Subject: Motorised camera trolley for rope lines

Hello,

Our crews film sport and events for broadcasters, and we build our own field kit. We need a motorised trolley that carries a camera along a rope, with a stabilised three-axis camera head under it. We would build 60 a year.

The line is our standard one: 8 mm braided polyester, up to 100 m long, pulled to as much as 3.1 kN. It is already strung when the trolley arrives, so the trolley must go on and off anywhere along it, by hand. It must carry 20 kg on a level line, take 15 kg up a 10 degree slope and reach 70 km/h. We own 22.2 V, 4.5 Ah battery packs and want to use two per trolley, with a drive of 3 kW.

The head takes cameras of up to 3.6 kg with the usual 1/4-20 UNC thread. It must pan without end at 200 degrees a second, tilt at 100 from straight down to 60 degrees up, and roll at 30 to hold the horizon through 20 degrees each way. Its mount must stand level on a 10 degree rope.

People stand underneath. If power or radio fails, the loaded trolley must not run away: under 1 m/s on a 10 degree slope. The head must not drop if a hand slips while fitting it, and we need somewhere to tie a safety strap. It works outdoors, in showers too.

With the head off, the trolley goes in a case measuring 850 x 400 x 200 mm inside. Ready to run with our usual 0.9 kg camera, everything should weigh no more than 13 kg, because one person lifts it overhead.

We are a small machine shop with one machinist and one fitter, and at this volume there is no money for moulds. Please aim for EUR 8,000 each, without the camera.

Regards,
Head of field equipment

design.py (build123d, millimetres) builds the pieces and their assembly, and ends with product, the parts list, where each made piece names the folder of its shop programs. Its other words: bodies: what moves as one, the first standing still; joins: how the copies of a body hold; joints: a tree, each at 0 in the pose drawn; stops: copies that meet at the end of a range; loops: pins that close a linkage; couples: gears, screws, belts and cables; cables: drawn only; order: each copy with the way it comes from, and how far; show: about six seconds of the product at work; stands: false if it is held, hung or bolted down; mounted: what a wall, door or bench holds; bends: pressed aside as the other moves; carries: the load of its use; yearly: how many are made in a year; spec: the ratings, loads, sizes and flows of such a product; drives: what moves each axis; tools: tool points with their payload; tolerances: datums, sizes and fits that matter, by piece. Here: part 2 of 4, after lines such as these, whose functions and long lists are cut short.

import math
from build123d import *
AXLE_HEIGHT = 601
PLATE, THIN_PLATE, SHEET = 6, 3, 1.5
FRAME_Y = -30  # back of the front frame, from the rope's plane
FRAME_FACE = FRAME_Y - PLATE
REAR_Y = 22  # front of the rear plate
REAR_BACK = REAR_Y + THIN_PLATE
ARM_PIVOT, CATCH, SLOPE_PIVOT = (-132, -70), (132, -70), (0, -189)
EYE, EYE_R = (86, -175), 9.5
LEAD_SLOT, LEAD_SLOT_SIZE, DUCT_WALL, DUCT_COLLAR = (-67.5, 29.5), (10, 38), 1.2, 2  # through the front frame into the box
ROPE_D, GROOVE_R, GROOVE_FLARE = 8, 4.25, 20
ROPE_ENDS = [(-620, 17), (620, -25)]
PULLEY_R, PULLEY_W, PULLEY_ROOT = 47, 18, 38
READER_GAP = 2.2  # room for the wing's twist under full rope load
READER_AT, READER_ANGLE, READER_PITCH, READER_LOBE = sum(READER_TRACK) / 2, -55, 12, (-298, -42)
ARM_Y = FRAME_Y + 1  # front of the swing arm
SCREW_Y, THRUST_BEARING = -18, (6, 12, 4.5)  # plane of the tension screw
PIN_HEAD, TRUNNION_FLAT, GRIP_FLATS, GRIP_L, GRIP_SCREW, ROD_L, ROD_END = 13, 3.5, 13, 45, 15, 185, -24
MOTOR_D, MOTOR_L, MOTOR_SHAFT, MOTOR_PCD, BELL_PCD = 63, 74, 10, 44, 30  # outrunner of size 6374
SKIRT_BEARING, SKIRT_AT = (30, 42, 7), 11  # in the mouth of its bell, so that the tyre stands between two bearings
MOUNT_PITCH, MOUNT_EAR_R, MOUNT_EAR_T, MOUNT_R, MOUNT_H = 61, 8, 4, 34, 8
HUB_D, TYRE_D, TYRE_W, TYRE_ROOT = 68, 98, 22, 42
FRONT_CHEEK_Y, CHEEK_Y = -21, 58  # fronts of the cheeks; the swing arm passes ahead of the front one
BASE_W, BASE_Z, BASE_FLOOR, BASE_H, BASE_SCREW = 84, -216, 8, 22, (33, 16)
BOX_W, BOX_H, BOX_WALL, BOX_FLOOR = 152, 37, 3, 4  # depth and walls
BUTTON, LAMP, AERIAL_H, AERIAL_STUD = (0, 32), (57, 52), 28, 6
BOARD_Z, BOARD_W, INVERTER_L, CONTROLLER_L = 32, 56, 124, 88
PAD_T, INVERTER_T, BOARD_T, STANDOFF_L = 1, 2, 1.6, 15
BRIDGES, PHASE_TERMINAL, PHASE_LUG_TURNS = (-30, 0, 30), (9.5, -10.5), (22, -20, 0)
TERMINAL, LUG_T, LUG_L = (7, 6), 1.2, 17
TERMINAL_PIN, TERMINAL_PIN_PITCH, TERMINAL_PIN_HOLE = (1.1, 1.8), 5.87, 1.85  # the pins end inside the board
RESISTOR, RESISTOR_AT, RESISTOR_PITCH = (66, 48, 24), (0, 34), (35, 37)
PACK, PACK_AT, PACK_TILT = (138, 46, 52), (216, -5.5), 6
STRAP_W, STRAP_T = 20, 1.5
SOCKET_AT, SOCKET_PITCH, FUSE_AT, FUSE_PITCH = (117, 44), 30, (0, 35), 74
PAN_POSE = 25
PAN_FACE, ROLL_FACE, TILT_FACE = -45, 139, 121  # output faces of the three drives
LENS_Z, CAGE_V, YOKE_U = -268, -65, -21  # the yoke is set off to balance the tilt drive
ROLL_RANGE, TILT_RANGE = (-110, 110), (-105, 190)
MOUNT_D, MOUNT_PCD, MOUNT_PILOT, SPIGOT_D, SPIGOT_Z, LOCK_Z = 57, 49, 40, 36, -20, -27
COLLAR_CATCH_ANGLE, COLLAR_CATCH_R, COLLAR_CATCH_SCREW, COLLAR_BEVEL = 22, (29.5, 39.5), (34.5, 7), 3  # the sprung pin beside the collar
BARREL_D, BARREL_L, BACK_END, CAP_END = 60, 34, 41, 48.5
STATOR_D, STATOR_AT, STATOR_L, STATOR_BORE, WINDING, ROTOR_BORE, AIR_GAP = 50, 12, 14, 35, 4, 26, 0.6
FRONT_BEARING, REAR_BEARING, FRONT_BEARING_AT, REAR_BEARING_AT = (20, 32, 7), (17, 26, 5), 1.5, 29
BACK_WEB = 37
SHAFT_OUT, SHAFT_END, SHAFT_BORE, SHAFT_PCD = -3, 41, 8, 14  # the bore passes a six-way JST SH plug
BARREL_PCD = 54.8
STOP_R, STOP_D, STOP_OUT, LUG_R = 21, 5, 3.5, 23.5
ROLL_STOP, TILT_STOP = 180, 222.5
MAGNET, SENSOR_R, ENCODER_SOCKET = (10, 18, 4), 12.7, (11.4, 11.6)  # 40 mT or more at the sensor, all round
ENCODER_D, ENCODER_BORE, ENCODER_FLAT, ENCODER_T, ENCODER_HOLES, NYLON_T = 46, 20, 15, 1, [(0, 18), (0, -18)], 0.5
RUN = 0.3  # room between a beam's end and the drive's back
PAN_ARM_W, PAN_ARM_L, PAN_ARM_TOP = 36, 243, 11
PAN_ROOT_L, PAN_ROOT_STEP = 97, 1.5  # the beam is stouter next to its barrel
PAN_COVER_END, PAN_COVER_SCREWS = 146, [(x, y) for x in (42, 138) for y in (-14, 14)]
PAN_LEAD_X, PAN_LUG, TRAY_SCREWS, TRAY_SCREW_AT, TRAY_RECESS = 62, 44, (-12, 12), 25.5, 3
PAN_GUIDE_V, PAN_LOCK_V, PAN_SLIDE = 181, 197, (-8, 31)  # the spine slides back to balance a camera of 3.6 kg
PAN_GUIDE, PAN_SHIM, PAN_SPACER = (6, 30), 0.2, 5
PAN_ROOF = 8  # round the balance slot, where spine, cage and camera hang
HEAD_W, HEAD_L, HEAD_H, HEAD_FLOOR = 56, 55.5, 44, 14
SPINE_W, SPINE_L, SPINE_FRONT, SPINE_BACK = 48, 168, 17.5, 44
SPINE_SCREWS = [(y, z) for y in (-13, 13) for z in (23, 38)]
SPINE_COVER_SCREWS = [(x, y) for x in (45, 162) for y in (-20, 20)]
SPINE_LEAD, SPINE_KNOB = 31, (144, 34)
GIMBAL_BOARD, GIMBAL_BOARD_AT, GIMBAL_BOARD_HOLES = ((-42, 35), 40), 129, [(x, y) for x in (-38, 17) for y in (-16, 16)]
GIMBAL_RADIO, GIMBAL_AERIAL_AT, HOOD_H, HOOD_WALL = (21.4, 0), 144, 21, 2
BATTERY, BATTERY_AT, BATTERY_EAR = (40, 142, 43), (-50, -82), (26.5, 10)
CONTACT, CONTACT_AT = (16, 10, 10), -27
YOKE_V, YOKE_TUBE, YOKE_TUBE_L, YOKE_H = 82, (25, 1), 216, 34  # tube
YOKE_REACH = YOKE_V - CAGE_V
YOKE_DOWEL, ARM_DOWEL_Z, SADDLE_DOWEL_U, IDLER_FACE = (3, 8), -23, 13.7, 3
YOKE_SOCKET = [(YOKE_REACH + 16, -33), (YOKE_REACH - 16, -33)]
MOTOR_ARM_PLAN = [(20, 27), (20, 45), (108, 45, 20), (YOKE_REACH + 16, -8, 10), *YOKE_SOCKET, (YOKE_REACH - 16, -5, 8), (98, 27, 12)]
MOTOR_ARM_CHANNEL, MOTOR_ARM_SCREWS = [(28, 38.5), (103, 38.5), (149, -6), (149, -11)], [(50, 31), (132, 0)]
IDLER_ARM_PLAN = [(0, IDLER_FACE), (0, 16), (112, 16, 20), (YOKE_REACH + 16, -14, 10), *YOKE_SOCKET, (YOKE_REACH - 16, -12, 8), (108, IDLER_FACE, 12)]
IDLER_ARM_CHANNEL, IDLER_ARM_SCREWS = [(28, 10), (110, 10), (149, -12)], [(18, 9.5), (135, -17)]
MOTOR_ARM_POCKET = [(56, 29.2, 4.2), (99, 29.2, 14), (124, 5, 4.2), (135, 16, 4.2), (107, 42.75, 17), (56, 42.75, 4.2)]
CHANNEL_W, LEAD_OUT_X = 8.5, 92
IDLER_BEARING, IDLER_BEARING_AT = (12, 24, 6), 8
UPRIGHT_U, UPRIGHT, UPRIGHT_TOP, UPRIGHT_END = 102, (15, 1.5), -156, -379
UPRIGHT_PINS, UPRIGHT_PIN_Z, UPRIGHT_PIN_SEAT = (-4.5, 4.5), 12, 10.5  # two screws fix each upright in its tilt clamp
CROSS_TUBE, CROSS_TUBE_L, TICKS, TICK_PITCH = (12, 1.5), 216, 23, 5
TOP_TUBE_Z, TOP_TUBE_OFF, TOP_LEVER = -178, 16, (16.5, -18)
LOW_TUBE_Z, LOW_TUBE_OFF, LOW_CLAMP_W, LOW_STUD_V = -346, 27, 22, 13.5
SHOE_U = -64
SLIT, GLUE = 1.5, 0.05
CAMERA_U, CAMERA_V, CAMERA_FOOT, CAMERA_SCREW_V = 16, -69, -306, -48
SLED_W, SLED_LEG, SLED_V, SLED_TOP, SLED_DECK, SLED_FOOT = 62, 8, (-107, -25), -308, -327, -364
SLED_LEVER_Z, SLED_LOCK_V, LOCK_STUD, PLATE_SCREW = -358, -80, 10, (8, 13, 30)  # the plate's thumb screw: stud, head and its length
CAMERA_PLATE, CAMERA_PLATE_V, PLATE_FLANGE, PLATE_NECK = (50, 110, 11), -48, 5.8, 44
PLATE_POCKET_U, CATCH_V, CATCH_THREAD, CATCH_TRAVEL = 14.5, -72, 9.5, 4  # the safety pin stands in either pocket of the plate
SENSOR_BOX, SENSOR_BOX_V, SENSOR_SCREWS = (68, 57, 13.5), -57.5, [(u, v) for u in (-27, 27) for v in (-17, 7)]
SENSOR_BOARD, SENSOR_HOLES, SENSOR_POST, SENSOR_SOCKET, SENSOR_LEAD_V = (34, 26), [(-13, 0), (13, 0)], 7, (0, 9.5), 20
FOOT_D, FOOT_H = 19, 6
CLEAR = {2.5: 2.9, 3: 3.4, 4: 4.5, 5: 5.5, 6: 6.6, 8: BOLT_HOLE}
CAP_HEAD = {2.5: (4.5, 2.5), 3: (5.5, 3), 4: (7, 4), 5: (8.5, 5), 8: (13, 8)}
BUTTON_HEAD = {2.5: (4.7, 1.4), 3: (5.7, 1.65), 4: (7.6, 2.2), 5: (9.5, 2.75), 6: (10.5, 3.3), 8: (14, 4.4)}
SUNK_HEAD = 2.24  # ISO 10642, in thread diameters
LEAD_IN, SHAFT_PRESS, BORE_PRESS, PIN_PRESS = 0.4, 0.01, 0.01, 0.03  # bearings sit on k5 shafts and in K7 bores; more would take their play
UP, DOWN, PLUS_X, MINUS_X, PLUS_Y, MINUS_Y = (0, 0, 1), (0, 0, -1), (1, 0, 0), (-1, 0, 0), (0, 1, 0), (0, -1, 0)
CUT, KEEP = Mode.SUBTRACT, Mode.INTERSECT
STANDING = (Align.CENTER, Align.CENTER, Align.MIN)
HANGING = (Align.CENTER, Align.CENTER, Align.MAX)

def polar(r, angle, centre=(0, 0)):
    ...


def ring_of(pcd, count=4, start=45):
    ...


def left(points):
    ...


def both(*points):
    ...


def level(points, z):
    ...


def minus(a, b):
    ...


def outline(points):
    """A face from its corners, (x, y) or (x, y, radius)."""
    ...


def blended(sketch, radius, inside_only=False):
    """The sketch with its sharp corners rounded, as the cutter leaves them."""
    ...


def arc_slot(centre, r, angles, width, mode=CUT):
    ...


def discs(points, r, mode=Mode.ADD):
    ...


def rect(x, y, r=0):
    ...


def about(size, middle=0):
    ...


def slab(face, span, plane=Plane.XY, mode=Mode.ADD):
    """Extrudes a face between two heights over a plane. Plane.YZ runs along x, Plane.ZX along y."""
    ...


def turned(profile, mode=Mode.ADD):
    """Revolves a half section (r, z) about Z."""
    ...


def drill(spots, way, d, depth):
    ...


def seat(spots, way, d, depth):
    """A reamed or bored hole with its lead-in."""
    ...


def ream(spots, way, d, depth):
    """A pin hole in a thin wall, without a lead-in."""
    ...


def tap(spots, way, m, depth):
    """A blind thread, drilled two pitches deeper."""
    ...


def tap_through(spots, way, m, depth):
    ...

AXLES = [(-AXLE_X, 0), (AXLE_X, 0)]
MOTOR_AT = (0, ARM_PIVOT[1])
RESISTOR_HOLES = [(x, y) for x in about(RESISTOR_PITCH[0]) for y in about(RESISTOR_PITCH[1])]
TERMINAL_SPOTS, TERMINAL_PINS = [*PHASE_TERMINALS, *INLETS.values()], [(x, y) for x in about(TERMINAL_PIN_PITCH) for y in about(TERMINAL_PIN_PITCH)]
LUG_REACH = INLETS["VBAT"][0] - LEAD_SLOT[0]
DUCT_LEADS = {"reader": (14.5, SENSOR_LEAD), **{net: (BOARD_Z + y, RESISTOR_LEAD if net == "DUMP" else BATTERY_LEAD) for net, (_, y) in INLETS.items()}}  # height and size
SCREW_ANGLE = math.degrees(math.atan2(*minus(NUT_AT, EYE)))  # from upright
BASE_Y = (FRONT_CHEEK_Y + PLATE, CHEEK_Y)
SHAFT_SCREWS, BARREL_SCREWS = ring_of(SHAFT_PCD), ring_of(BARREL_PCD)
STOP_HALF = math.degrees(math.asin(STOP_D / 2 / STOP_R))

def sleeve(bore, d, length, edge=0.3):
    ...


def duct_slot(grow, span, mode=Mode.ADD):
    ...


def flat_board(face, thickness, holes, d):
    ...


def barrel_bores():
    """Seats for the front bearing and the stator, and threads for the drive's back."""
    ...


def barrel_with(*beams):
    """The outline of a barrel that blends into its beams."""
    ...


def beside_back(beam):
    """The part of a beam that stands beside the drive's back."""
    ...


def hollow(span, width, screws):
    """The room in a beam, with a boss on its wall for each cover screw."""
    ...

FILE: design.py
def make_drive_back():
    r, spigot, bore, lip = BARREL_D / 2, STATOR_D / 2, REAR_BEARING[1] / 2, BACK_WEB - 1.5
    with BuildPart() as back:
        turned([(bore + LEAD_IN, REAR_BEARING_AT), (15, REAR_BEARING_AT), (15, BARREL_L - 3), (spigot - LEAD_IN, BARREL_L - 3), (spigot, BARREL_L - 3 + LEAD_IN), (spigot, BARREL_L),
                (r - 0.4, BARREL_L), (r, BARREL_L + 0.4),
                (r, BACK_END), (24, BACK_END), (24, BACK_WEB), (10.5, BACK_WEB), (10.5, lip), (bore, lip), (bore, REAR_BEARING_AT + LEAD_IN)])
        slab(rect((20, r + 5), about(12)), (BACK_WEB, BACK_END), mode=CUT)  # leads leave into the link
        drill([(20, 0, BACK_WEB)], DOWN, 5.5, 6)  # phase leads
        tap_through(level(ENCODER_HOLES, BACK_WEB), DOWN, 2.5, 6)
        drill(level(BARREL_SCREWS, BACK_END), DOWN, 2.7, BACK_END - BARREL_L)
    return back.part


def make_drive_cap():
    r = BARREL_D / 2
    with BuildPart() as cap:
        turned([(23.5, BACK_END), (r, BACK_END), (r, CAP_END, 2.5), (0, CAP_END), (0, CAP_END - 1.5), (23.5, CAP_END - 1.5)])
        with BuildSketch(Plane.XY.offset(BACK_END + 2)):
            with PolarLocations(BARREL_PCD / 2 + 3, 4, 45):
                SlotCenterToCenter(6, 5.2)
        extrude(amount=CAP_END, mode=CUT)
        drill(level(BARREL_SCREWS, BACK_END + 2), DOWN, 2.7, 2)
    return cap.part


# ---- Gimbal: pan frame. A link's origin is the output face of its drive, with x along its beam.
def make_pan_arm():
    half, slot = PAN_ARM_W / 2, (PAN_GUIDE_V + PAN_SLIDE[0] - PAN_GUIDE[0] / 2, PAN_LOCK_V + PAN_SLIDE[1] + 2.5)
    side = [(0, half + PAN_ROOT_STEP, 0), (PAN_ROOT_L, half + PAN_ROOT_STEP, 0), (PAN_ROOT_L + 2.5, half, 6.2), (PAN_ARM_L, half, 4)]
    beam = outline([*side, *[(x, -y, r) for x, y, r in side[::-1]]])
    with BuildPart() as arm:
        Cylinder(BARREL_D / 2, BARREL_L, align=STANDING)
        slab(barrel_with(beam), (PAN_ARM_TOP, BARREL_L))
        slab(barrel_with(rect((0, PAN_ROOT_L), about(PAN_ARM_W + 2 * PAN_ROOT_STEP))), (PAN_ARM_TOP - PAN_ROOT_STEP, PAN_ARM_TOP))
        slab(barrel_with(rect((-PAN_LUG, 0), about(PAN_ARM_W), 2)), (17, BARREL_L))
        slab(beside_back(beam), (BARREL_L, BACK_END))
        slab(hollow((32.5, PAN_ARM_L - 2.5), PAN_ARM_W, PAN_COVER_SCREWS), (PAN_ARM_TOP + PAN_ROOF, BACK_END), mode=CUT)
        slab(hollow((32.5, slot[0] - PAN_ROOF), PAN_ARM_W, PAN_COVER_SCREWS), (PAN_ARM_TOP + 2, BACK_END), mode=CUT)
        slab(rect((20, 40), about(14)), (BARREL_L + 1, BACK_END), mode=CUT)
        slab(rect(slot, about(PAN_GUIDE[0] + 0.1), PAN_GUIDE[0] / 2), (PAN_ARM_TOP, BACK_END), mode=CUT)  # pan balance; its ends are the stops
        barrel_bores()
        tap(level(PAN_COVER_SCREWS, BACK_END), DOWN, 2.5, 6)
        tap([(-PAN_LUG, y, TRAY_SCREW_AT) for y in TRAY_SCREWS], PLUS_X, 4, 8)
    return arm.part


def make_pan_lock_spacer():
    """Lifts the lever over the guide screw's head."""
    with BuildPart() as spacer:
        turned(sleeve(5.3, 12, PAN_SPACER))
    return spacer.part


def make_pan_arm_cover():
    with BuildPart() as cover:
        slab(beside_back(rect((0, PAN_COVER_END), about(PAN_ARM_W), 2)), (0, SHEET))
        drill(level(PAN_COVER_SCREWS, SHEET), DOWN, CLEAR[2.5], SHEET)
        drill([(PAN_LEAD_X, 0, SHEET)], DOWN, 5, SHEET)  # battery lead
    return cover.part


def make_battery_tray():
    """Its origin is under the middle of the battery's rear end."""
    half, length, wall = BATTERY[0] / 2 + 0.3, BATTERY[1] - 3, -BATTERY_AT[0] - PAN_LUG
    screws = [(u, 0, PAN_FACE - TRAY_SCREW_AT - BATTERY_AT[1]) for u in TRAY_SCREWS]
    with BuildPart() as tray:
        slab(outline([(wall, -3), (wall, 28, 3), (-8, 28, 3), (-22, 16, 6), (-length, 16), (-length, -3)]), about(2 * half + 6), Plane.YZ)
        with Locations(*[(side * BATTERY_EAR[0], -length / 2 - 10, BATTERY_EAR[1]) for side in (-1, 1)]):
            Cylinder(6, length - 20, rotation=(90, 0, 0))
        slab(outline([(0, -3), (-3, -12, 2), (-30, -12, 20), (-84, -8, 2), (-90, -3)]), about(30), Plane.YZ)  # keel
        slab(rect(about(2 * half), (-length, 0)), (0, 30), mode=CUT)
        slab(rect(about(24), (-length + 10, -96), 5), (-3, 0), mode=CUT)
        slab(rect(about(24), (-82, -8), 5), (-6, 0), mode=CUT)
        slab(rect(about(24), (-34, -8), 5), (-CONTACT[2], 0), mode=CUT)
        drill(screws, PLUS_Y, 8.2, TRAY_RECESS)
        drill(screws, PLUS_Y, CLEAR[4], wall)
        drill([(0, -12, -7)], PLUS_Y, 5, 18)  # battery lead
        drill([(side * BATTERY_EAR[0], -length, BATTERY_EAR[1]) for side in (-1, 1)], PLUS_Y, 5, 8)  # M4 inserts
    return tray.part


def make_spine_head():
    """The pan arm lies in its fork. Its origin is the middle of the spine's top front edge."""
    screws = [(y, z - SPINE_FRONT, HEAD_FLOOR) for y, z in SPINE_SCREWS]
    with BuildPart() as head:
        slab(outline([(-SPINE_W / 2, 0), (SPINE_W / 2, 0), (SPINE_W / 2, 9, 5), (HEAD_W / 2, 16, 5), (HEAD_W / 2, HEAD_H, 3),
                      (-HEAD_W / 2, HEAD_H, 3), (-HEAD_W / 2, 16, 5), (-SPINE_W / 2, 9, 5)]), (-HEAD_L, 0), Plane.XZ)
        slab(rect(about(PAN_ARM_W + 0.1), (0, HEAD_L)), (HEAD_FLOOR, HEAD_H), mode=CUT)
        slab(rect(about(HEAD_W), about(13, 22)), (HEAD_H - 14, HEAD_H), mode=CUT)
        drill(screws, DOWN, 7.6, 5)
        drill(screws, DOWN, CLEAR[4], HEAD_FLOOR)
        drill([(0, SPINE_LEAD - SPINE_FRONT, HEAD_FLOOR)], DOWN, 11, HEAD_FLOOR)
        tap_through([(0, v - ROLL_FACE - SPINE_FRONT, HEAD_FLOOR) for v in (PAN_GUIDE_V, PAN_LOCK_V)], DOWN, 5, HEAD_FLOOR)
    return head.part


def make_spine():
    beam = rect((0, SPINE_L), about(SPINE_W))
    board = [(GIMBAL_BOARD_AT + x, y, SPINE_BACK) for x, y in GIMBAL_BOARD_HOLES]
    with BuildPart() as spine:
        Cylinder(BARREL_D / 2, BARREL_L, align=STANDING)
        slab(barrel_with(beam), (SPINE_FRONT, BARREL_L))
        slab(beside_back(beam), (BARREL_L, SPINE_BACK))
        slab(hollow((32.5, SPINE_L - 12), SPINE_W, [*SPINE_COVER_SCREWS, (SPINE_KNOB[0], 21.5)]), (SPINE_FRONT, BACK_END), mode=CUT)
        slab(rect((20, 36), about(12.4), 4.2), (BARREL_L + 1, SPINE_BACK), mode=CUT)
        slab(rect((78.5, 87.5), about(32), 4.2), (BACK_END, SPINE_BACK), mode=CUT)  # leads to the board
        barrel_bores()
        seat([(*polar(STOP_R, ROLL_STOP), 0)], UP, STOP_D - PIN_PRESS, 7)
        tap(level(SPINE_COVER_SCREWS, SPINE_FRONT), UP, 2.5, 6)
        tap([(SPINE_L, y, z) for y, z in SPINE_SCREWS], MINUS_X, 4, 8.5)
        drill([(SPINE_L, 0, SPINE_LEAD)], MINUS_X, 11, 13)
        tap_through(board, DOWN, 2.5, SPINE_BACK - BACK_END)
        for side in (-1, 1):
            tap_through([(SPINE_KNOB[0], side * SPINE_W / 2, SPINE_KNOB[1])], (0, -side, 0), 4, 6)
    return spine.part


def make_spine_cover():
    with BuildPart() as cover:
        slab(beside_back(rect((0, SPINE_L), about(SPINE_W), 2)) & rect((26, SPINE_L), about(SPINE_W)), (0, SHEET))
        drill(level(SPINE_COVER_SCREWS, SHEET), DOWN, CLEAR[2.5], SHEET)
    return cover.part


def make_board_cover():
    """The hood behind the spine, held by two thumb screws through its tabs."""
    span, height, wall = (76, SPINE_L - 1), HOOD_H, HOOD_WALL
    with BuildPart() as cover:
        slab(outline([(span[0], 0), (span[1], 0), (span[1], height, 4), (span[0] + 6, height, 5)]), about(SPINE_W), Plane.XZ)
        fillet(cover.edges().filter_by(lambda e: e.center().Z > 1 and abs(abs(e.center().Y) - SPINE_W / 2) < 1e-3), 1.9)
        slab(outline([(span[0] + wall, 0), (span[1] - wall, 0), (span[1] - wall, height - wall, 2), (span[0] + 7.5, height - wall, 3)]), about(SPINE_W - 2 * wall), Plane.XZ, CUT)
        x, z = SPINE_KNOB[0], SPINE_KNOB[1] - SPINE_BACK
        for side in (-1, 1):
            slab(rect(about(20, x), (z - 8, 14), 5), about(wall, side * (SPINE_W + wall) / 2), Plane.XZ)
        drill([(x, SPINE_W, z)], MINUS_Y, CLEAR[4], 2 * SPINE_W)
        for k in range(5):
            slab(rect((span[0], span[0] + 8), about(2, 8 * (k - 2))), (2, 13), mode=CUT)  # vents, facing down
    return cover.part


def make_latch_lever():
    with BuildPart() as lever:
        with BuildSketch():
            add(rect((-8, 32), about(16), 5))
            add(rect((9, 26), about(8), 3.2), mode=CUT)
        extrude(amount=5)
        tap_through([(0, 0, 5)], DOWN, 5, 5)
        tap_through([(-8, 0, 2.5)], PLUS_X, 3, 6)
    return lever.part


# ---- Gimbal: roll yoke
def hub_with_lug(travel, floor, length):
    """What a clamp shows to its drive: the pilot, the stop lug, and the screws with their way in."""
    half = (360 - travel) / 2 - STOP_HALF
    with BuildSketch() as hub:
        Circle(LUG_R)
        add(outline([(0, 0), polar(3 * LUG_R, -half), (3 * LUG_R, 0), polar(3 * LUG_R, half)]), mode=KEEP)
        Circle(13)
    slab(blended(hub.sketch, 3.2, True), (-5, -1))
    seat([(0, 0, -1)], DOWN, FRONT_BEARING[0] + GLUE, -1 - SHAFT_OUT)
    drill([(0, 0, floor)], DOWN, 20.5, length + floor)
    drill([(0, 0, 0)], DOWN, SHAFT_BORE + 0.5, -floor)
    drill(level(SHAFT_SCREWS, 0), DOWN, CLEAR[3], -floor)


ROLL_TUBE, ROLL_FLOOR, ROLL_EARS = YOKE_V - ROLL_FACE, -9, [(x, y) for x in (-17.5, 17.5) for y in (-11, 11)]
ROLL_CAP_GAP, ROLL_CAP_SEAT, ROLL_EAR = 1, 7.5, 22
TILT_TUBE, TILT_FLOOR, TILT_EARS = UPRIGHT_U - TILT_FACE, -8, [(y, -33.5) for y in (-13.6, 13.6)]
TILT_PINS = [(-UPRIGHT_PIN_SEAT, -UPRIGHT_PIN_Z, TILT_TUBE + z) for z in UPRIGHT_PINS]


def tube_bed():
    with Locations((0, 0, ROLL_TUBE)):
        Cylinder(YOKE_TUBE[0] / 2, YOKE_H, rotation=(90, 0, 0), mode=CUT)


def make_roll_clamp():
    """The saddle of the yoke tube. A dowel clocks the tube, and with the cap off the yoke lifts away from the shaft's screws."""
    face = ROLL_TUBE + ROLL_CAP_GAP / 2
    ear = [(ROLL_TUBE + 16, 13, 4.2), (ROLL_TUBE + 13, ROLL_EAR, 1), (face, ROLL_EAR, 0)]
    with BuildPart() as clamp:
        slab(outline([(-5, -13), (-5, 25), (-9, 25), (-14, 13, 5), *ear, *[(z, -x, r) for z, x, r in ear[::-1]]]), about(YOKE_H), Plane.ZX)
        hub_with_lug(ROLL_RANGE[1] - ROLL_RANGE[0], ROLL_FLOOR, -face)
        tube_bed()
        tap(level(ROLL_EARS, face), UP, 4, 9.5)
        seat([(0, SADDLE_DOWEL_U, ROLL_TUBE + YOKE_TUBE[0] / 2 - 0.2)], UP, YOKE_DOWEL[0] - PIN_PRESS, YOKE_DOWEL[1] - 1)
    return clamp.part


def make_roll_cap():
    side = [(ROLL_TUBE - ROLL_CAP_GAP / 2, ROLL_EAR, 0), (ROLL_TUBE - ROLL_CAP_SEAT - 1, ROLL_EAR, 1), (ROLL_TUBE - 15.5, 5, 12)]
    with BuildPart() as cap:
        slab(outline([*side, *[(z, -x, r) for z, x, r in side[::-1]]]), about(YOKE_H), Plane.ZX)
        tube_bed()
        drill(level(ROLL_EARS, ROLL_TUBE - 13), UP, 7.6, 13 - ROLL_CAP_SEAT)
        drill(level(ROLL_EARS, ROLL_TUBE - ROLL_CAP_SEAT), UP, CLEAR[4], ROLL_CAP_SEAT)
    return cap.part


def plain_tube(size, span):
    with Locations((0, 0, span[0])):
        Cylinder(size[0] / 2, span[1] - span[0], align=STANDING)
        Cylinder(size[0] / 2 - size[1], span[1] - span[0], align=STANDING, mode=CUT)


def make_yoke_tube():
    with BuildPart() as tube:
        plain_tube(YOKE_TUBE, about(YOKE_TUBE_L))
        drill([(YOKE_TUBE[0] / 2, 0, -YOKE_U)], MINUS_X, 12, YOKE_TUBE[0] / 2)
        ream([(YOKE_TUBE[0] / 2, 0, SADDLE_DOWEL_U - YOKE_U)], MINUS_X, YOKE_DOWEL[0] + 0.02, 3)
        ream([(YOKE_TUBE[0] / 2, 0, side * (TILT_FACE + ARM_DOWEL_Z)) for side in (-1, 1)], MINUS_X, YOKE_DOWEL[0] - PIN_PRESS, 3)
    return tube.part


def channel_face(path):
    with BuildSketch() as channel:
        for a, b in zip(path, path[1:]):
            with Locations((Vector(a) + Vector(b)) / 2):
                SlotCenterToCenter(math.dist(a, b), CHANNEL_W, rotation=math.degrees(math.atan2(*minus(b, a)[::-1])))
    return channel.face()


def arm_features(path, screws, under):
    """The tube's socket, and the cable channel with its cover screws in the underside, which faces y = under.
    Both arms are bonded with one mandrel through their bearing seats; each is then reamed together with the tube for its dowel."""
    seat([(YOKE_REACH, 0, YOKE_SOCKET[0][1])], UP, YOKE_TUBE[0] + GLUE, YOKE_TUBE_L / 2 - TILT_FACE - YOKE_SOCKET[0][1])
    seat([(YOKE_SOCKET[0][0], 0, ARM_DOWEL_Z)], MINUS_X, YOKE_DOWEL[0] - PIN_PRESS, 5)
    slab(channel_face(path), sorted((-under * YOKE_H / 2, under * (YOKE_H / 2 - 3))), Plane.XZ, CUT)
    tap([(x, under * YOKE_H / 2, z) for x, z in screws], (0, -under, 0), 2.5, 6)


def make_motor_arm():
    with BuildPart() as arm:
        slab(outline(MOTOR_ARM_PLAN), about(YOKE_H), Plane.XZ)
        drill([(0, 0, BARREL_L)], UP, BARREL_D + 2 * RUN, 20)
        Cylinder(BARREL_D / 2, BARREL_L, align=STANDING)
        slab(barrel_with(rect((0, 50), about(YOKE_H))), (MOTOR_ARM_PLAN[0][1], BARREL_L))
        arm_features(MOTOR_ARM_CHANNEL, MOTOR_ARM_SCREWS, -1)
        slab(outline(MOTOR_ARM_POCKET), (3 - YOKE_H / 2, YOKE_H / 2), Plane.XZ, CUT)
        barrel_bores()
        seat([(*polar(STOP_R, TILT_STOP), 0)], UP, STOP_D - PIN_PRESS, 7)
    return arm.part


def make_idler_arm():
    width = IDLER_ARM_PLAN[1][1]
    with BuildPart() as arm:
        slab(outline(IDLER_ARM_PLAN), about(YOKE_H), Plane.XZ)
        Cylinder(YOKE_H / 2, width, align=STANDING)
        arm_features(IDLER_ARM_CHANNEL, IDLER_ARM_SCREWS, 1)
        seat([(0, 0, width)], DOWN, IDLER_BEARING[1] - BORE_PRESS, width - IDLER_BEARING_AT)
        drill([(0, 0, 0)], UP, 21, IDLER_BEARING_AT)
    return arm.part


def arm_cover(plan, start, screws, lead=None):
    with BuildPart() as cover:
        slab(outline(plan) & rect((start, 170), (-22, 50)), (0, SHEET))
        drill(level(screws, SHEET), DOWN, CLEAR[2.5], SHEET)
        if lead:
            drill(level([lead], SHEET), DOWN, 5, SHEET)
    return cover.part


def make_motor_arm_cover():
    return arm_cover(MOTOR_ARM_PLAN, 36, MOTOR_ARM_SCREWS)


def make_idler_arm_cover():
    return arm_cover(IDLER_ARM_PLAN, 10, IDLER_ARM_SCREWS, (LEAD_OUT_X, IDLER_ARM_CHANNEL[0][1]))


def make_arm_pad():
    with BuildPart() as pad:
        slab(outline([(-16, -16, 15.9), (104, -16, 5), (104, 16, 5), (-16, 16, 15.9)]), (0, 2))
        with BuildSketch(Plane.XY.offset(2)):
            for side in (-1, 1):
                with Locations(*[(8 + 21 * k, side * 9) for k in range(5)]):
                    SlotOverall(14, 3, rotation=-side * 35)
            arc_slot((0, 0), 11, (120, 240), 2.5, Mode.ADD)
        extrude(amount=1)
    return pad.part


def make_idler_stub():
    shoulder, end, r = IDLER_BEARING_AT - 1, IDLER_BEARING_AT + IDLER_BEARING[2] + 1, IDLER_BEARING[0] / 2 - 0.01
    with BuildPart() as stub:
        turned([(0, SHAFT_OUT), (10 - LEAD_IN, SHAFT_OUT), (10, SHAFT_OUT + LEAD_IN), (10, shoulder - LEAD_IN), (10 - LEAD_IN, shoulder), (r, shoulder), (r, end - LEAD_IN), (r - LEAD_IN, end), (0, end)])
        tap(level(SHAFT_SCREWS, SHAFT_OUT), UP, 3, 8)
    return stub.part


# ---- Gimbal: cage
def make_tilt_clamp():
    with BuildPart() as clamp:
        side = [(13, -5), (13, TILT_TUBE - 6, 4), (7, TILT_TUBE - 9.3, 4.2), (7, -38, 1)]
        slab(outline([*side, *left(side)[::-1]]), about(YOKE_H), Plane.XZ)
        hub_with_lug(TILT_RANGE[1] - TILT_RANGE[0], TILT_FLOOR, 39)
        seat([(0, YOKE_H / 2, TILT_TUBE)], MINUS_Y, UPRIGHT[0], YOKE_H)
        slab(rect(about(SLIT), about(YOKE_H)), (-40, TILT_TUBE), mode=CUT)
        drill([(-7, y, z) for y, z in TILT_EARS], PLUS_X, CLEAR[3], 7)
        tap_through([(0, y, z) for y, z in TILT_EARS], PLUS_X, 3, 7)
        drill([(-13, y, z) for _, y, z in TILT_PINS], PLUS_X, 5, 13 - UPRIGHT_PIN_SEAT)
        tap_through(TILT_PINS, PLUS_X, 2.5, 7)
    return clamp.part


def make_upright():
    with BuildPart() as tube:
        plain_tube(UPRIGHT, (UPRIGHT_END - LENS_Z, UPRIGHT_TOP - LENS_Z))
        drill([(UPRIGHT[0] / 2, 0, 0)], MINUS_X, SHAFT_BORE + 0.5, UPRIGHT[0])  # the inertial lead goes straight through
        for side in (-1, 1):  # one pair for each side of the cage
            drill([(x, side * UPRIGHT[0] / 2, side * UPRIGHT_PIN_Z) for x in UPRIGHT_PINS], (0, -side, 0), 2.7, UPRIGHT[0] / 2)
    return tube.part


def make_foot():
    r = UPRIGHT[0] / 2 - UPRIGHT[1] - GLUE
    with BuildPart() as foot:
        turned([(0, -FOOT_H), (FOOT_D / 2, -FOOT_H, 1.5), (FOOT_D / 2, -0.5), (FOOT_D / 2 - 0.5, 0), (r, 0), (r, 9.2), (r - 0.8, 10), (0, 10)])
    return foot.part


def make_cross_tube():
    with BuildPart() as tube:
        plain_tube(CROSS_TUBE, about(CROSS_TUBE_L))
        for k in range(TICKS):  # the balance scale
            slab(rect((CROSS_TUBE[0] / 2 - (0.5 if k % 2 else 0.25), 7), about(10)), about(1, (k - TICKS // 2) * TICK_PITCH), mode=CUT)
    return tube.part


def top_clamp(hand):
    """Its origin is on the upright at the cross tube's height; hand is 1 on the right, -1 on the left."""
    inward, ear = -hand, TOP_LEVER[0] + 6
    with BuildPart() as clamp:
        for face, span in ((rect(sorted((inward * 18, hand * 8)), (-TOP_TUBE_OFF - 8.5, -3), 2), (-8.5, 8.5)), (rect(sorted((inward * ear, 0)), about(14), 2), (-25, -8.5))):
            with BuildSketch(mode=Mode.PRIVATE) as plan:
                Circle(10.5)
                add(face)
            slab(blended(plan.sketch, 3.2, True), span)
        seat([(0, 0, 8.5)], DOWN, UPRIGHT[0], 33.5)
        seat([(inward * 18, -TOP_TUBE_OFF, 0)], (hand, 0, 0), CROSS_TUBE[0] + GLUE, 26)
        slab(rect(sorted((inward * 30, 0)), about(SLIT)), (-25, 8.5), mode=CUT)
        drill([(inward * TOP_LEVER[0], -7, TOP_LEVER[1])], PLUS_Y, CLEAR[4], 7)
        tap_through([(inward * TOP_LEVER[0], 0, TOP_LEVER[1])], PLUS_Y, 4, 7)
    return clamp.part


def make_right_top_clamp():
    return top_clamp(1)


def make_left_top_clamp():
    return top_clamp(-1)


def make_shoe_clamp():
    """Slides on the top tube, along its z."""
    with BuildPart() as clamp:
        slab(outline([(-8, -8, 7.9), (13, -8, 2), (13, 8, 2), (-8, 8, 7.9)]), about(30))
        seat([(0, 0, 15)], DOWN, CROSS_TUBE[0] + GLUE, 30)
        tap_through([(13, 0, 0)], MINUS_X, 4, 8)
    return clamp.part


def make_low_clamp():
    """Its origin is on the upright; x points outward. The latch draws the outer jaw shut across the slit."""
    reach, half = LOW_TUBE_OFF + 9, LOW_CLAMP_W / 2
    with BuildPart() as clamp:
        slab(rect(about(2 * reach), about(18), 8.9), about(LOW_CLAMP_W), Plane.YZ)
        seat([(0, 0, 9)], DOWN, UPRIGHT[0] + GLUE, 18)
        seat([(-half, y, 0) for y in (-LOW_TUBE_OFF, LOW_TUBE_OFF)], PLUS_X, CROSS_TUBE[0] + GLUE, LOW_CLAMP_W)
        slab(rect(about(SLIT), (0, reach)), about(18), mode=CUT)
        drill([(half, LOW_TUBE_OFF, 0)], MINUS_X, CROSS_TUBE[0] + 0.5, half)  # the jaw is clear of the tube
        drill([(-half, -14.2, 0)], PLUS_X, 10, 18)  # saves weight
        drill([(half, LOW_STUD_V, 0)], MINUS_X, CLEAR[5], half)
        tap_through([(-half, LOW_STUD_V, 0)], PLUS_X, 5, half - SLIT / 2)
    return clamp.part


SLED_LEGS = [side * (SLED_W - SLED_LEG) / 2 for side in (-1, 1)]
PLATE_FLOOR = CAMERA_FOOT - CAMERA_PLATE[2]


def make_sled():
    """Slides on the two low tubes and holds the camera plate in a T-slot. Its origin is between the tubes."""
    front, rear = (v - CAGE_V for v in SLED_V)
    top, deck, foot, floor, lever = (z - LOW_TUBE_Z for z in (SLED_TOP, SLED_DECK, SLED_FOOT, PLATE_FLOOR, SLED_LEVER_Z))
    catch = (PLATE_POCKET_U, CATCH_V - CAGE_V)
    with BuildPart() as sled:
        slab(outline([(front, foot, 2), (rear, foot, 6), (rear, top), (front, top), (front, deck - 2), (front + 4, deck - 6, 5), (front + 4, -2, 5), (front, -6)]), about(SLED_W), Plane.YZ)
        slab(rect(about(SLED_W - 2 * SLED_LEG), (front, rear)), (foot, deck), mode=CUT)
        slab(rect(about(PLATE_NECK + 1), (front, rear)), (floor, top), mode=CUT)
        slab(rect(about(CAMERA_PLATE[0] + 0.1), (front, rear)), (floor, floor + 6), mode=CUT)
        with BuildSketch(mode=Mode.PRIVATE) as opening:
            add(rect(about(42), (front + 7, rear - 7)))
            add(rect((catch[0] - 6, SLED_W), about(12, catch[1])), mode=CUT)
        slab(blended(opening.sketch, 5.2), (deck, floor), mode=CUT)
        tap_through([(*catch, deck)], UP, 6, floor - deck)  # for the safety pin
        slab(rect(about(34), (foot + 9, deck), 5.5), about(SLED_W), Plane.YZ, CUT)  # a finger reaches the safety pin through here
        drill([(SLED_W / 2, y, 0) for y in (-LOW_TUBE_OFF, LOW_TUBE_OFF)], MINUS_X, CROSS_TUBE[0] + GLUE, SLED_W)
        slab(rect(about(SLED_W), about(SLIT, -LOW_TUBE_OFF)), (foot, 0), mode=CUT)
        drill([(u, front, lever) for u in SLED_LEGS], PLUS_Y, CLEAR[4], -LOW_TUBE_OFF - front)
        tap([(u, SLIT / 2 - LOW_TUBE_OFF, lever) for u in SLED_LEGS], PLUS_Y, 4, 6)
        tap_through([(SLED_W / 2, SLED_LOCK_V - CAGE_V, floor + 3)], MINUS_X, 4, 7)
        tap([(u, v + SENSOR_BOX_V - CAGE_V, foot) for u, v in SENSOR_SCREWS], UP, 3, 6.5)
    return sled.part


def make_camera_plate():
    width, length, height = CAMERA_PLATE
    with BuildPart() as plate:
        slab(rect(about(width), about(length), 3), (0, PLATE_FLANGE))
        slab(rect(about(PLATE_NECK), about(length), 3), (PLATE_FLANGE, height))
        slab(rect(about(6.6), about(70), 3.2), (0, height), mode=CUT)  # for the 1/4-20 UNC camera screw
        slab(rect(about(14), about(78), 6.9), (0, 6), mode=CUT)
        for side in (-1, 1):
            slab(rect(about(10.5, side * PLATE_POCKET_U), about(98), 4.2), (0, 8.5), mode=CUT)  # their ends stop on the safety pin, either way round
    return plate.part


def make_sensor_box():
    width, length, height = SENSOR_BOX
    with BuildPart() as box:
        slab(rect(about(width), about(length), 4), (0, height))
        chamfer(box.edges().group_by(Axis.Z)[0], 1)
        slab(rect(about(width - 4), about(length - 4), 2), (2, height), mode=CUT)
        with Locations(*level(SENSOR_SCREWS, 1)):
            Cylinder(5.5, height - 1, align=STANDING)
        with Locations(*level(SENSOR_HOLES, 1)):
            Cylinder(3, SENSOR_POST - 1, align=STANDING)
        drill(level(SENSOR_SCREWS, 0), UP, CLEAR[3], height)
        drill(level(SENSOR_SCREWS, 0), UP, 6.2, 4)
        drill(level(SENSOR_HOLES, SENSOR_POST), DOWN, 1.7, 5.5)
        slab(rect(about(6, width / 2), about(2.4, SENSOR_LEAD_V)), (height - 2.4, height), mode=CUT)  # the lead is laid in under the lid
        slab(rect(about(0.8), about(1, -length / 2)), (0, height), mode=CUT)  # seam
        slab(rect(about(9, 16), about(3, height / 2), 1.4), about(1.6, length / 2), Plane.XZ, CUT)
    return box.part


def make_sensor_lid():
    return flat_board(rect(about(SENSOR_BOX[0]), about(SENSOR_BOX[1]), 4), SHEET, SENSOR_SCREWS, CLEAR[3])


# ---- Standard parts and bought units
def shank(m, length, top=0):
    return [(0, -length), (0.4 * m, -length), (m / 2, 0.1 * m - length), (m / 2, top)]


def key_socket(m, top, depth):
    with BuildSketch(Plane.XY.offset(top)) as socket:
        RegularPolygon(0.36 * m, 6)
    extrude(socket.sketch, amount=-depth, mode=CUT)


def cap_screw(m, length):
    r, k = CAP_HEAD[m][0] / 2, CAP_HEAD[m][1]
    with BuildPart() as screw:
        turned([*shank(m, length), (r, 0), (r, 0.9 * k), (r - 0.1 * k, k), (0, k)])
        key_socket(1.25 * m, k, 0.55 * k)
    return screw.part


def button_screw(m, length):
    r, k = BUTTON_HEAD[m][0] / 2, BUTTON_HEAD[m][1]
    with BuildPart() as screw:
        turned([*shank(m, length), (r, 0), (r, 0.15 * k), (0.8 * r, 0.7 * k, 0.8 * r), (0.42 * r, k), (0, k)])
        key_socket(m, k, 0.6 * k)
    return screw.part


def sunk_screw(m, length):
    r = SUNK_HEAD * m / 2
    with BuildPart() as screw:
        turned([*shank(m, length, m / 2 - r), (r, 0), (0, 0)])
        key_socket(m, 0, 0.45 * m)
    return screw.part


def set_screw(m, length):
    with BuildPart() as screw:
        turned([*shank(m, length), (0, 0)])
        key_socket(0.8 * m, 0, 0.5 * m)
    return screw.part


def threaded_rod(m, length):
    with BuildPart() as rod:
        turned([*shank(m, length), (0, 0)])
    return rod.part


def make_tapping_screw():
    with BuildPart() as screw:
        turned([(0, -6.5), (0.2, -6.5), (1.1, -4.7), (1.1, 0), (2.1, 0), (2.1, 1), (1.4, 1.8), (0, 1.8)])
    return screw.part


def hex_nut(m, flats, height, collar=0):
    with BuildPart() as nut:
        with BuildSketch():
            RegularPolygon(flats / 2, 6, major_radius=False)
        extrude(amount=height)
        turned([(0, 0), (flats / 2, 0), (flats * 0.6, height * 0.15), (flats * 0.6, height * 0.85), (flats / 2, height), (0, height)], KEEP)
        if collar:
            turned([(0, height), (flats * 0.47, height), (flats * 0.4, height + collar), (0, height + collar)])
        drill([(0, 0, 0)], UP, m, height + collar)
    return nut.part


def ring(bore, d, height, at=0):
    with BuildPart() as part:
        plain_tube((d, (d - bore) / 2), (at, at + height))
    return part.part


def bearing_rings(size):
    bore, d, width = size
    split = bore + 0.32 * (d - bore)
    return ring(bore, split, width), ring(split + 0.5, d, width)


def dowel(d, length):
    with BuildPart() as pin:
        turned(sleeve(0, d, length, d / 10))
    return pin.part


def make_shoulder_screw():
    r, length = PAN_GUIDE[0] / 2, PAN_GUIDE[1]
    with BuildPart() as screw:
        turned([*shank(5, 9.5, -2.4), (1.93, -2.4), (1.93, 0), (r, 0), (r, length), (5, length), (5, length + 4.1), (4.6, length + 4.5), (0, length + 4.5)])
        key_socket(4.8, length + 4.5, 2.4)
    return screw.part


def make_plunger_body():
    with BuildPart() as body:
        turned([*shank(6, CATCH_THREAD), (0, 0)])
        with BuildSketch():
            RegularPolygon(4, 6, major_radius=False)
        extrude(amount=3.5)
        drill([(0, 0, 3.5)], DOWN, 3.06, CATCH_THREAD + 3.5)
    return body.part

def make_plunger_pin():
    tip = -CATCH_THREAD - CATCH_TRAVEL
    with BuildPart() as pin:
        turned([(0, tip), (1.2, tip), (1.5, tip + 0.3), (1.5, 3.5), (3.5, 3.5), (3.5, 8, 2), (6, 10, 0.8), (6, 13, 1.5), (0, 13)])
    return pin.part


def make_circlip():
    with BuildPart() as clip:
        with BuildSketch():
            discs([(0, 0.36)], 6.24)
            add([rect((1.2, 4.2), (-8, -3)), rect((-4.2, -1.2), (-8, -3))])
            Circle(8.1, mode=KEEP)
            Circle(4.8, mode=CUT)
            add(rect(about(2.4), (-9, 0)), mode=CUT)
            discs(both((2.7, -6)), 0.75, CUT)
        extrude(amount=1)
    return clip.part


def wave_washer(bore, d, sheet, height):
    wave = (height - sheet) / 2
    rims = [Edge.make_spline([(*polar(across / 2, a), wave + wave * math.cos(math.radians(3 * a))) for a in range(0, 360, 10)], periodic=True) for across in (bore, d)]
    with BuildPart() as spring:
        extrude(Face.make_surface_from_curves(*rims), amount=sheet, dir=UP)
    return spring.part


def flanged_bush(bore, d, length, flange):
    with BuildPart() as bush:
        turned([(bore / 2, 1), (flange / 2, 1), (flange / 2, 0), (d / 2, 0), (d / 2, 1.6 - length), (d / 2 - 0.25, 1 - length), (bore / 2, 1 - length)])
    return bush.part


def thrust_washers():
    bore, d, height = THRUST_BEARING
    return ring(bore + 0.2, d, height / 2), ring(bore, d - 0.2, height / 2, height / 2)


def grommet(hole_d, cable, panel, across, flange):
    bore, rim, edge = cable / 2, across / 2, 0.4 * flange
    with BuildPart() as ring:
        turned([(bore, flange), (rim, flange, edge), (rim, 0), (hole_d / 2, 0), (hole_d / 2, -panel), (rim, -panel), (rim, -panel - flange, edge), (bore, -panel - flange)])
    return ring.part


def make_standoff():
    with BuildPart() as standoff:
        with BuildSketch():
            RegularPolygon(2.75, 6, major_radius=False)
        extrude(amount=STANDOFF_L)
        Cylinder(1.5, 6, align=HANGING)
        drill([(0, 0, STANDOFF_L)], DOWN, 3, 7)
    return standoff.part


def make_power_terminal():
    with BuildPart() as terminal:
        slab(rect(about(TERMINAL[0]), about(TERMINAL[0]), 0.5), (0, TERMINAL[1]))
        for x, y in TERMINAL_PINS:
            slab(rect(about(TERMINAL_PIN[0], x), about(TERMINAL_PIN[0], y)), (-TERMINAL_PIN[1], 0))
        drill([(0, 0, 0)], UP, 4, TERMINAL[1])
    return terminal.part


def cable_lug(barrel, angled=False):
    """Its barrel points along x, or down past the board's edge."""
    place, length = (Pos(LUG_REACH, 0, LUG_T) * Rot(180, 0, 0), 12) if angled else (Pos(LUG_L - 10, 0, barrel / 2) * Rot(0, 90, 0), 10)
    with BuildPart() as lug:
        with BuildSketch():
            Circle(4.25)
            add(rect((0, LUG_REACH if angled else LUG_L - 8), about(0.7 * barrel)))
        extrude(amount=LUG_T)
        drill([(0, 0, 0)], UP, 4.3, LUG_T)
        with Locations(place):
            Cylinder(barrel / 2, length, align=STANDING)
        with Locations(place * Pos(0, 0, 2)):
            Cylinder(barrel / 2 - 1.1, length, align=STANDING, mode=CUT)
    return lug.part


def make_duct_seal():
    span = (1 - PLATE, DUCT_COLLAR)
    with BuildPart() as seal:
        duct_slot(-0.2 - DUCT_WALL, span)
        for z, d in DUCT_LEADS.values():
            drill([(0, LEAD_SLOT[1] - z, span[1])], DOWN, d, span[1] - span[0])
    return seal.part


def make_braking_resistor():
    length, width, height = RESISTOR
    with BuildPart() as resistor:
        slab(rect(about(length), about(width), 2), (0, 3))
        slab(rect(about(length), about(28)), (0, height))
        for k in range(5):
            slab(rect(about(length), about(2, 5 * (k - 2))), (height - 2, height), mode=CUT)  # between its fins
        drill(level(RESISTOR_HOLES, 3), DOWN, CLEAR[3], 3)
    return resistor.part


def thumb_screw(m, length, head, disc, height):
    with BuildPart() as screw:
        collar = [(m, 0), (m, height - disc)] if height > disc else []
        turned([*shank(m, length), *collar, (head / 2, height - disc, 0.5), (head / 2, height, 0.5), (0, height)])
    return screw.part


def make_slope_knob():
    with BuildPart() as knob:
        with BuildSketch(Plane.XY.offset(17)):
            Circle(20)
            discs(ring_of(50, 7, 26), 8, CUT)
        extrude(amount=10)
        turned([*shank(6, 25), (7, 0), (7, 17), (0, 17)])
    return knob.part


def wing_lever(length, hub):
    with BuildPart() as lever:
        turned([*shank(4, length), (4, 0), (4, hub - 9), (5.8, hub - 8), (5.8, hub, 1), (2, hub), (2, hub - 1), (0, hub - 1)])
        slab(outline([(3, -2), (22, -2.6, 2.4), (22, 2.6, 2.4), (3, 2)]), (hub - 6, hub - 0.5))
    return lever.part


def make_motor_stator():
    """Base and bearing tube of the outrunner. Its mounting face is z = 0."""
    boss, top = SKIRT_BEARING[0] / 2, SKIRT_AT + SKIRT_BEARING[2]
    with BuildPart() as stator:
        turned([(5.1, 0), (MOTOR_D / 2 - 0.5, 0), (MOTOR_D / 2 - 0.5, 10), (boss + 1.5, 10), (boss + 1.5, SKIRT_AT), (boss, SKIRT_AT), (boss, top), (12, top), (12, 66), (5.1, 66)])
        drill(level(ring_of(MOTOR_PCD), 0), UP, 4, 10)
        slab(rect((19, 32), about(13), 3), (0, 8), mode=CUT)
    return stator.part


def make_motor_windings():
    with BuildPart() as windings:
        plain_tube((53, 14.5), (SKIRT_AT + SKIRT_BEARING[2] + 2, 66))
        with BuildSketch():
            with PolarLocations(23, 12):
                Rectangle(14, 1.6)
        extrude(amount=66, mode=CUT)
    return windings.part


def make_motor_bell():
    r, skirt, top, tip = MOTOR_D / 2, SKIRT_BEARING[1] / 2, SKIRT_AT + SKIRT_BEARING[2], -MOUNT_H - NYLON_T - MAGNET[2]
    shaft, magnet_seat = MOTOR_SHAFT / 2, MAGNET[0] / 2 - 0.02
    with BuildPart() as bell:
        turned([(0, tip), (magnet_seat, tip), (magnet_seat, tip + MAGNET[2]), (shaft, tip + MAGNET[2]), (shaft, 67.5), (27, 67.5), (27, top), (skirt, top), (skirt, SKIRT_AT), (r, SKIRT_AT),
                (r, MOTOR_L), (0, MOTOR_L)])
        drill(level(ring_of(BELL_PCD), MOTOR_L), DOWN, 4, 6.5)
    return bell.part


def make_stator_stack():
    with BuildPart() as stack:
        plain_tube((STATOR_D, (STATOR_D - STATOR_BORE) / 2), (STATOR_AT, STATOR_AT + STATOR_L))
        with PolarLocations(STATOR_BORE / 2, 18):
            Box(2.4, 1.2, BARREL_L, align=STANDING, mode=CUT)  # slot mouths
    return stack.part


def make_stator_windings():
    with BuildPart() as windings:
        for z in (STATOR_AT - WINDING, STATOR_AT + STATOR_L):
            plain_tube((STATOR_D - 3.2, 4.6), (z, z + WINDING))
        for z in (STATOR_AT - WINDING, STATOR_AT + STATOR_L + WINDING):
            with Locations((0, 0, z)):
                with PolarLocations(21, 18):
                    Box(7, 0.8, 1.5 * WINDING, mode=CUT)  # between the coils
    return windings.part


def make_rotor():
    d = STATOR_BORE - 2 * AIR_GAP
    with BuildPart() as rotor:
        plain_tube((d, (d - ROTOR_BORE) / 2), (STATOR_AT - 2, STATOR_AT + STATOR_L + 2))
        with PolarLocations(d / 2, 20):
            Box(4, 0.5, BARREL_L, align=STANDING, mode=CUT)  # between the magnets
    return rotor.part


def make_rope():
    """A stretch of the 100 m line: under the pulleys and over the drive wheel."""
    stations = [(ROPE_ENDS[0], 0), (AXLES[0], PULLEY_ROOT + ROPE_D / 2), (MOTOR_AT, -TYRE_ROOT - ROPE_D / 2), (AXLES[1], PULLEY_ROOT + ROPE_D / 2), (ROPE_ENDS[1], 0)]
    runs = []
    for (a, ra), (b, rb) in zip(stations, stations[1:]):
        angle = math.degrees(math.atan2(*minus(b, a)[::-1]) - math.asin((rb - ra) / math.dist(a, b)))
        runs.append((polar(ra, angle - 90, a), polar(rb, angle - 90, b)))
    with BuildPart() as rope:
        with BuildLine(Plane.XZ) as path:
            for run, after in zip(runs, runs[1:] + [None]):
                line = Line(*run)
                if after:
                    TangentArc(run[1], after[0], tangent=line % 1)
        with BuildSketch(Plane(path.line @ 0, z_dir=path.line % 0)):
            Circle(ROPE_D / 2)
        sweep()
    return rope.part


def make_pack():
    with BuildPart() as pack:
        Box(*PACK, align=HANGING)
        fillet(pack.edges(), 2.5)
    return pack.part


def strap(top):
    half, depth = PACK[1] / 2, PACK[2]
    loop = outline([(-half, THIN_PLATE), (-half, -depth), (half, -depth), (top, 0), (top, THIN_PLATE)])
    with BuildPart() as band:
        slab(Face(loop.outer_wire().offset_2d(STRAP_T)), about(STRAP_W), Plane.YZ)
        slab(loop, about(STRAP_W), Plane.YZ, CUT)
    return band.part


def flanged_block(pitch, width, size, offset=0):
    with BuildPart() as block:
        slab(rect(about(pitch + 9), about(width), 3), (0, 3))
        slab(rect(about(size[0]), about(size[1], offset), 2), (0, size[2]))
        drill(level(both((pitch / 2, 0)), 3), DOWN, CLEAR[3], 3)
    return block.part


def make_pack_plug():
    with BuildPart() as plug:
        slab(rect(about(21), (14, 34), 2), (1, 11))
    return plug.part


def make_reader():
    with BuildPart() as reader:
        slab(rect(about(10), about(20), 2), (0, REAR_Y - PULLEY_W / 2 - 1 - READER_GAP))
        drill([(0, k * READER_PITCH / 2, 0) for k in (-1, 1)], UP, 3, 7)
    return reader.part


def panel_part(m, head, height, depth):
    with BuildPart() as part:
        turned([(0, -depth), (m / 2, -depth), (m / 2, 0), (head / 2, 0), (head / 2, height, height * 0.6), (0, height)])
    return part.part


def make_aerial():
    with BuildPart() as aerial:
        turned([*shank(6, AERIAL_STUD), (6, 0), (6, 13), (2.8, 14), (2.6, 28), (4, 29), (4, 37, 4), (1, 41), (0, 41)])
    return aerial.part


def block(size):
    with BuildPart() as part:
        slab(rect(about(size[0]), about(size[1]), 1), (0, size[2]))
    return part.part


def make_gimbal_battery():
    width, length, height = BATTERY
    section = outline([(-width / 2, 0, 2), (width / 2, 0, 2), (width / 2, height, 7), (-width / 2, height, 7)])
    with BuildPart() as battery:
        slab(section, (0, length), Plane.XZ)
        fillet(battery.edges().group_by(Axis.Y)[0], 1.5)
        slab(section - Face(section.outer_wire().offset_2d(-0.5)), about(0.8, length - 10), Plane.XZ, CUT)  # seam of the end cap
        slab(rect(about(2 * BATTERY_EAR[0] + 12), about(12, BATTERY_EAR[1]), 5.9), (length - 3, length), Plane.XZ)
        drill([(side * BATTERY_EAR[0], -length, BATTERY_EAR[1]) for side in (-1, 1)], PLUS_Y, CLEAR[4], 3)
        for side in (-1, 1):
            with Locations(*[(side * width / 2, -22 - 9 * k, 25) for k in range(8)]):
                Box(1.6, 3, 14, mode=CUT)  # finger grip
        slab(rect(about(width), (-length, 0.5 - length)), about(0.6, 19), mode=CUT)
    return battery.part


CAMERA_DROP = LENS_Z - CAMERA_FOOT


def make_camera_body():
    """Its origin is the middle of the lens mount; the lens points to -y."""
    with BuildPart() as body:
        slab(outline([(-90, -CAMERA_DROP, 4), (62, -CAMERA_DROP, 4), (62, 36, 12), (-50, 42, 30), (-90, 36, 12)]), (-48, 0), Plane.XZ)
        fillet(body.edges().filter_by(lambda e: abs(e.center().Y - 24) > 23), 3)
        with BuildPart(mode=Mode.PRIVATE) as grip:
            slab(outline([(-89, 20), (-89, -29, 14), (-56, -29, 14), (-50, 20)]), (0.5 - CAMERA_DROP, 30))
            fillet(grip.edges().group_by(Axis.Z)[-1], 5)
        add(grip.part)
        loft([Plane.XY.offset(z) * rect(about(w), y, r) for z, w, y, r in ((34, 72, (-10, 46), 10), (51, 56, (-10, 47), 10), (62, 34, (4, 45), 9))], ruled=True)  # finder
        slab(rect(about(40), (30, 58), 9), (-60, -44), Plane.XZ)  # eyecup
        for u, v, r, top in ((-48, 26, 12, 55), (46, 26, 10, 47), (-73, -14, 6, 34), (-70, 6, 9, 44)):  # dials and shutter button
            with Locations((u, v, 25)):
                Cylinder(r, top - 25, align=STANDING)
        slab(rect((-50, 52), (-30, 26), 3), (-51, -44), Plane.XZ)  # screen
        slab(rect(about(22), (22, 42), 1), (60, 64))  # hot shoe
        slab(rect(about(18), (24, 42)), (62.5, 64), mode=CUT)
        slab(rect(about(0.8, -44), (-CAMERA_DROP, 34)), (-0.5, 1), Plane.XZ, CUT)  # seam beside the grip
        drill([(0, CAMERA_SCREW_V - CAMERA_V, -CAMERA_DROP)], UP, 6.35, 7)  # 1/4-20 UNC
        drill([(0, 0, 0)], MINUS_Y, 62, 20)
        drill([(0, 0, 0)], PLUS_Y, 38, 5)  # bayonet
        drill([(0, 3, 0)], PLUS_Y, 42, 2)
    return body.part


def make_lens():
    with BuildPart() as lens:
        turned([(0, -5), (21, -5), (21, -3), (19, -3), (19, 0), (31, 0), (31, 11), (34, 13), (34, 22), (35, 22), (35, 48), (34, 48), (34, 54), (35, 54), (35, 70), (33, 72), (33, 82), (37, 83), (40, 104), (38, 104),
                (35, 88), (31, 88), (31, 85), (27, 85), (23, 82), (23, 81), (24, 81), (24, 79), (0, 79)])
        with PolarLocations(42, 4, 45):
            with Locations(Location((0, 0, 118), (0, 90, 0))):
                Cylinder(24, 24, mode=CUT)  # the hood's petals
    return lens.part


def make_lens_glass():
    with BuildPart() as glass:
        turned([(0, 79), (24, 79), (24, 81), (22.9, 81), (12, 84.5, 60), (0, 84.5)])
    return glass.part


def make_camera_screw():
    with BuildPart() as screw:
        turned([*shank(6.35, 10), (6, 0), (6, 4, 1), (0, 4)])
        slab(rect(about(1.6), about(14)), (2, 4), mode=CUT)
    return screw.part


def make_tube_plug():
    r = UPRIGHT[0] / 2 - UPRIGHT[1] + PIN_PRESS / 2
    ribs = [corner for z in (-2, -4.5, -7) for corner in ((r - 1, z), (r, z), (r, z - 0.6), (r - 1, z - 1.6))]  # as the tube squeezes them
    with BuildPart() as plug:
        turned([(0, 2), (UPRIGHT[0] / 2, 2, 1.5), (UPRIGHT[0] / 2, 0), (r - 1, 0), *ribs, (r - 1, -9), (r - 2.2, -9), (r - 2.2, 0), (0, 0)])
    return plug.part


# ---- Where everything stands
def front(spot, y):
    """At a trolley place, with z toward the viewer."""
    return Pos(spot[0], y, AXLE_HEIGHT + spot[1]) * Rot(90, 0, 0)


def back(spot, y):
    return Pos(spot[0], y, AXLE_HEIGHT + spot[1]) * Rot(-90, 0, 0)


def aimed(origin, x_dir, z_dir):
    return Plane(origin, x_dir=x_dir, z_dir=z_dir).location


def screwed(frame, spots, way):
    """Places for screws whose shanks point along way, from spots of a piece."""
    return [frame * Plane(spot, z_dir=-Vector(way)).location for spot in spots]


def lifted(frames, z):
    return [frame * Pos(0, 0, z) for frame in frames]


FRAME, REAR, BOX = front((0, 0), FRAME_Y), front((0, 0), REAR_BACK), front((0, 0), FRAME_FACE)
ARM, SLEEVE = front(ARM_PIVOT, ARM_Y + PLATE), back(ARM_PIVOT, ARM_Y)
MOUNT, MOTOR, WHEEL = front(MOTOR_AT, ARM_Y), back(MOTOR_AT, ARM_Y), back(MOTOR_AT, 0)
PULLEYS = [front(axle, 0) for axle in AXLES]
TRUNNION = Pos(EYE[0], 0, AXLE_HEIGHT + EYE[1]) * Rot(0, SCREW_ANGLE, 0)
ROD = TRUNNION * Pos(0, SCREW_Y, 0)
THRUST = TRUNNION_FLAT + 0.05
FRONT_CHEEK, REAR_CHEEK = front(SLOPE_PIVOT, BASE_Y[0]), front(SLOPE_PIVOT, CHEEK_Y + THIN_PLATE)
PACKS = [front((side * PACK_AT[0], PACK_AT[1]), REAR_BACK) * Rot(0, 0, -side * PACK_TILT) for side in (-1, 1)]
SOCKETS = [back((side * SOCKET_AT[0], SOCKET_AT[1]), REAR_BACK) for side in (-1, 1)]
INVERTER = BOX * Pos(0, BOARD_Z, BOX_FLOOR + PAD_T)
CONTROLLER = INVERTER * Pos(0, 0, INVERTER_T + STANDOFF_L)
TERMINALS = [INVERTER * Pos(*spot, INVERTER_T) for spot in TERMINAL_SPOTS]
LUGS = [terminal * Pos(0, 0, TERMINAL[1]) * Rot(0, 0, turn) for terminal, turn in zip(TERMINALS, (*PHASE_LUG_TURNS, 180, 180, 180))]
LID = BOX * Pos(0, 0, BOX_H)

BASE = Pos(0, 0, AXLE_HEIGHT + BASE_Z)
CATCH_BLOCK = BASE * Rot(0, 0, COLLAR_CATCH_ANGLE)
COLLAR_CATCH = CATCH_BLOCK * aimed((COLLAR_CATCH_R[1], 0, LOCK_Z), PLUS_Y, PLUS_X)
GIMBAL = BASE * Rot(0, 0, PAN_POSE)
PAN = GIMBAL * aimed((0, 0, PAN_FACE), PLUS_Y, DOWN)
ROLL = GIMBAL * aimed((0, ROLL_FACE, LENS_Z), UP, PLUS_Y)
YOKE = GIMBAL * Pos(YOKE_U, 0, 0)
IDLER, TILT = (YOKE * aimed((side * TILT_FACE, CAGE_V, LENS_Z), PLUS_Y, (side, 0, 0)) for side in (-1, 1))
STATORS, ROTORS = [PAN, ROLL, TILT], [BASE * aimed((0, 0, PAN_FACE), PLUS_Y, DOWN), ROLL, TILT]
ENCODERS = [*lifted(STATORS, BACK_WEB + NYLON_T), MOUNT * Pos(0, 0, MOUNT_H + NYLON_T)]
HEAD = GIMBAL * Pos(0, ROLL_FACE + SPINE_FRONT, LENS_Z + SPINE_L)
TRAY = GIMBAL * Pos(0, *BATTERY_AT)
GIMBAL_PCB = ROLL * Pos(GIMBAL_BOARD_AT, 0, SPINE_BACK + NYLON_T)
CAGE = YOKE * Pos(0, CAGE_V, 0)
SIDES = [CAGE * Pos(-UPRIGHT_U, 0, 0) * Rot(0, 0, 180), CAGE * Pos(UPRIGHT_U, 0, 0)]
TOP_CLAMPS = [CAGE * Pos(side * UPRIGHT_U, 0, TOP_TUBE_Z) for side in (-1, 1)]
SHOE = CAGE * aimed((SHOE_U, -TOP_TUBE_OFF, TOP_TUBE_Z), PLUS_Y, PLUS_X)
SLED = CAGE * Pos(CAMERA_U, 0, LOW_TUBE_Z)
SENSOR = YOKE * Pos(CAMERA_U, SENSOR_BOX_V, SLED_FOOT - SHEET - SENSOR_BOX[2])
CAMERA = YOKE * Pos(CAMERA_U, CAMERA_V, LENS_Z)
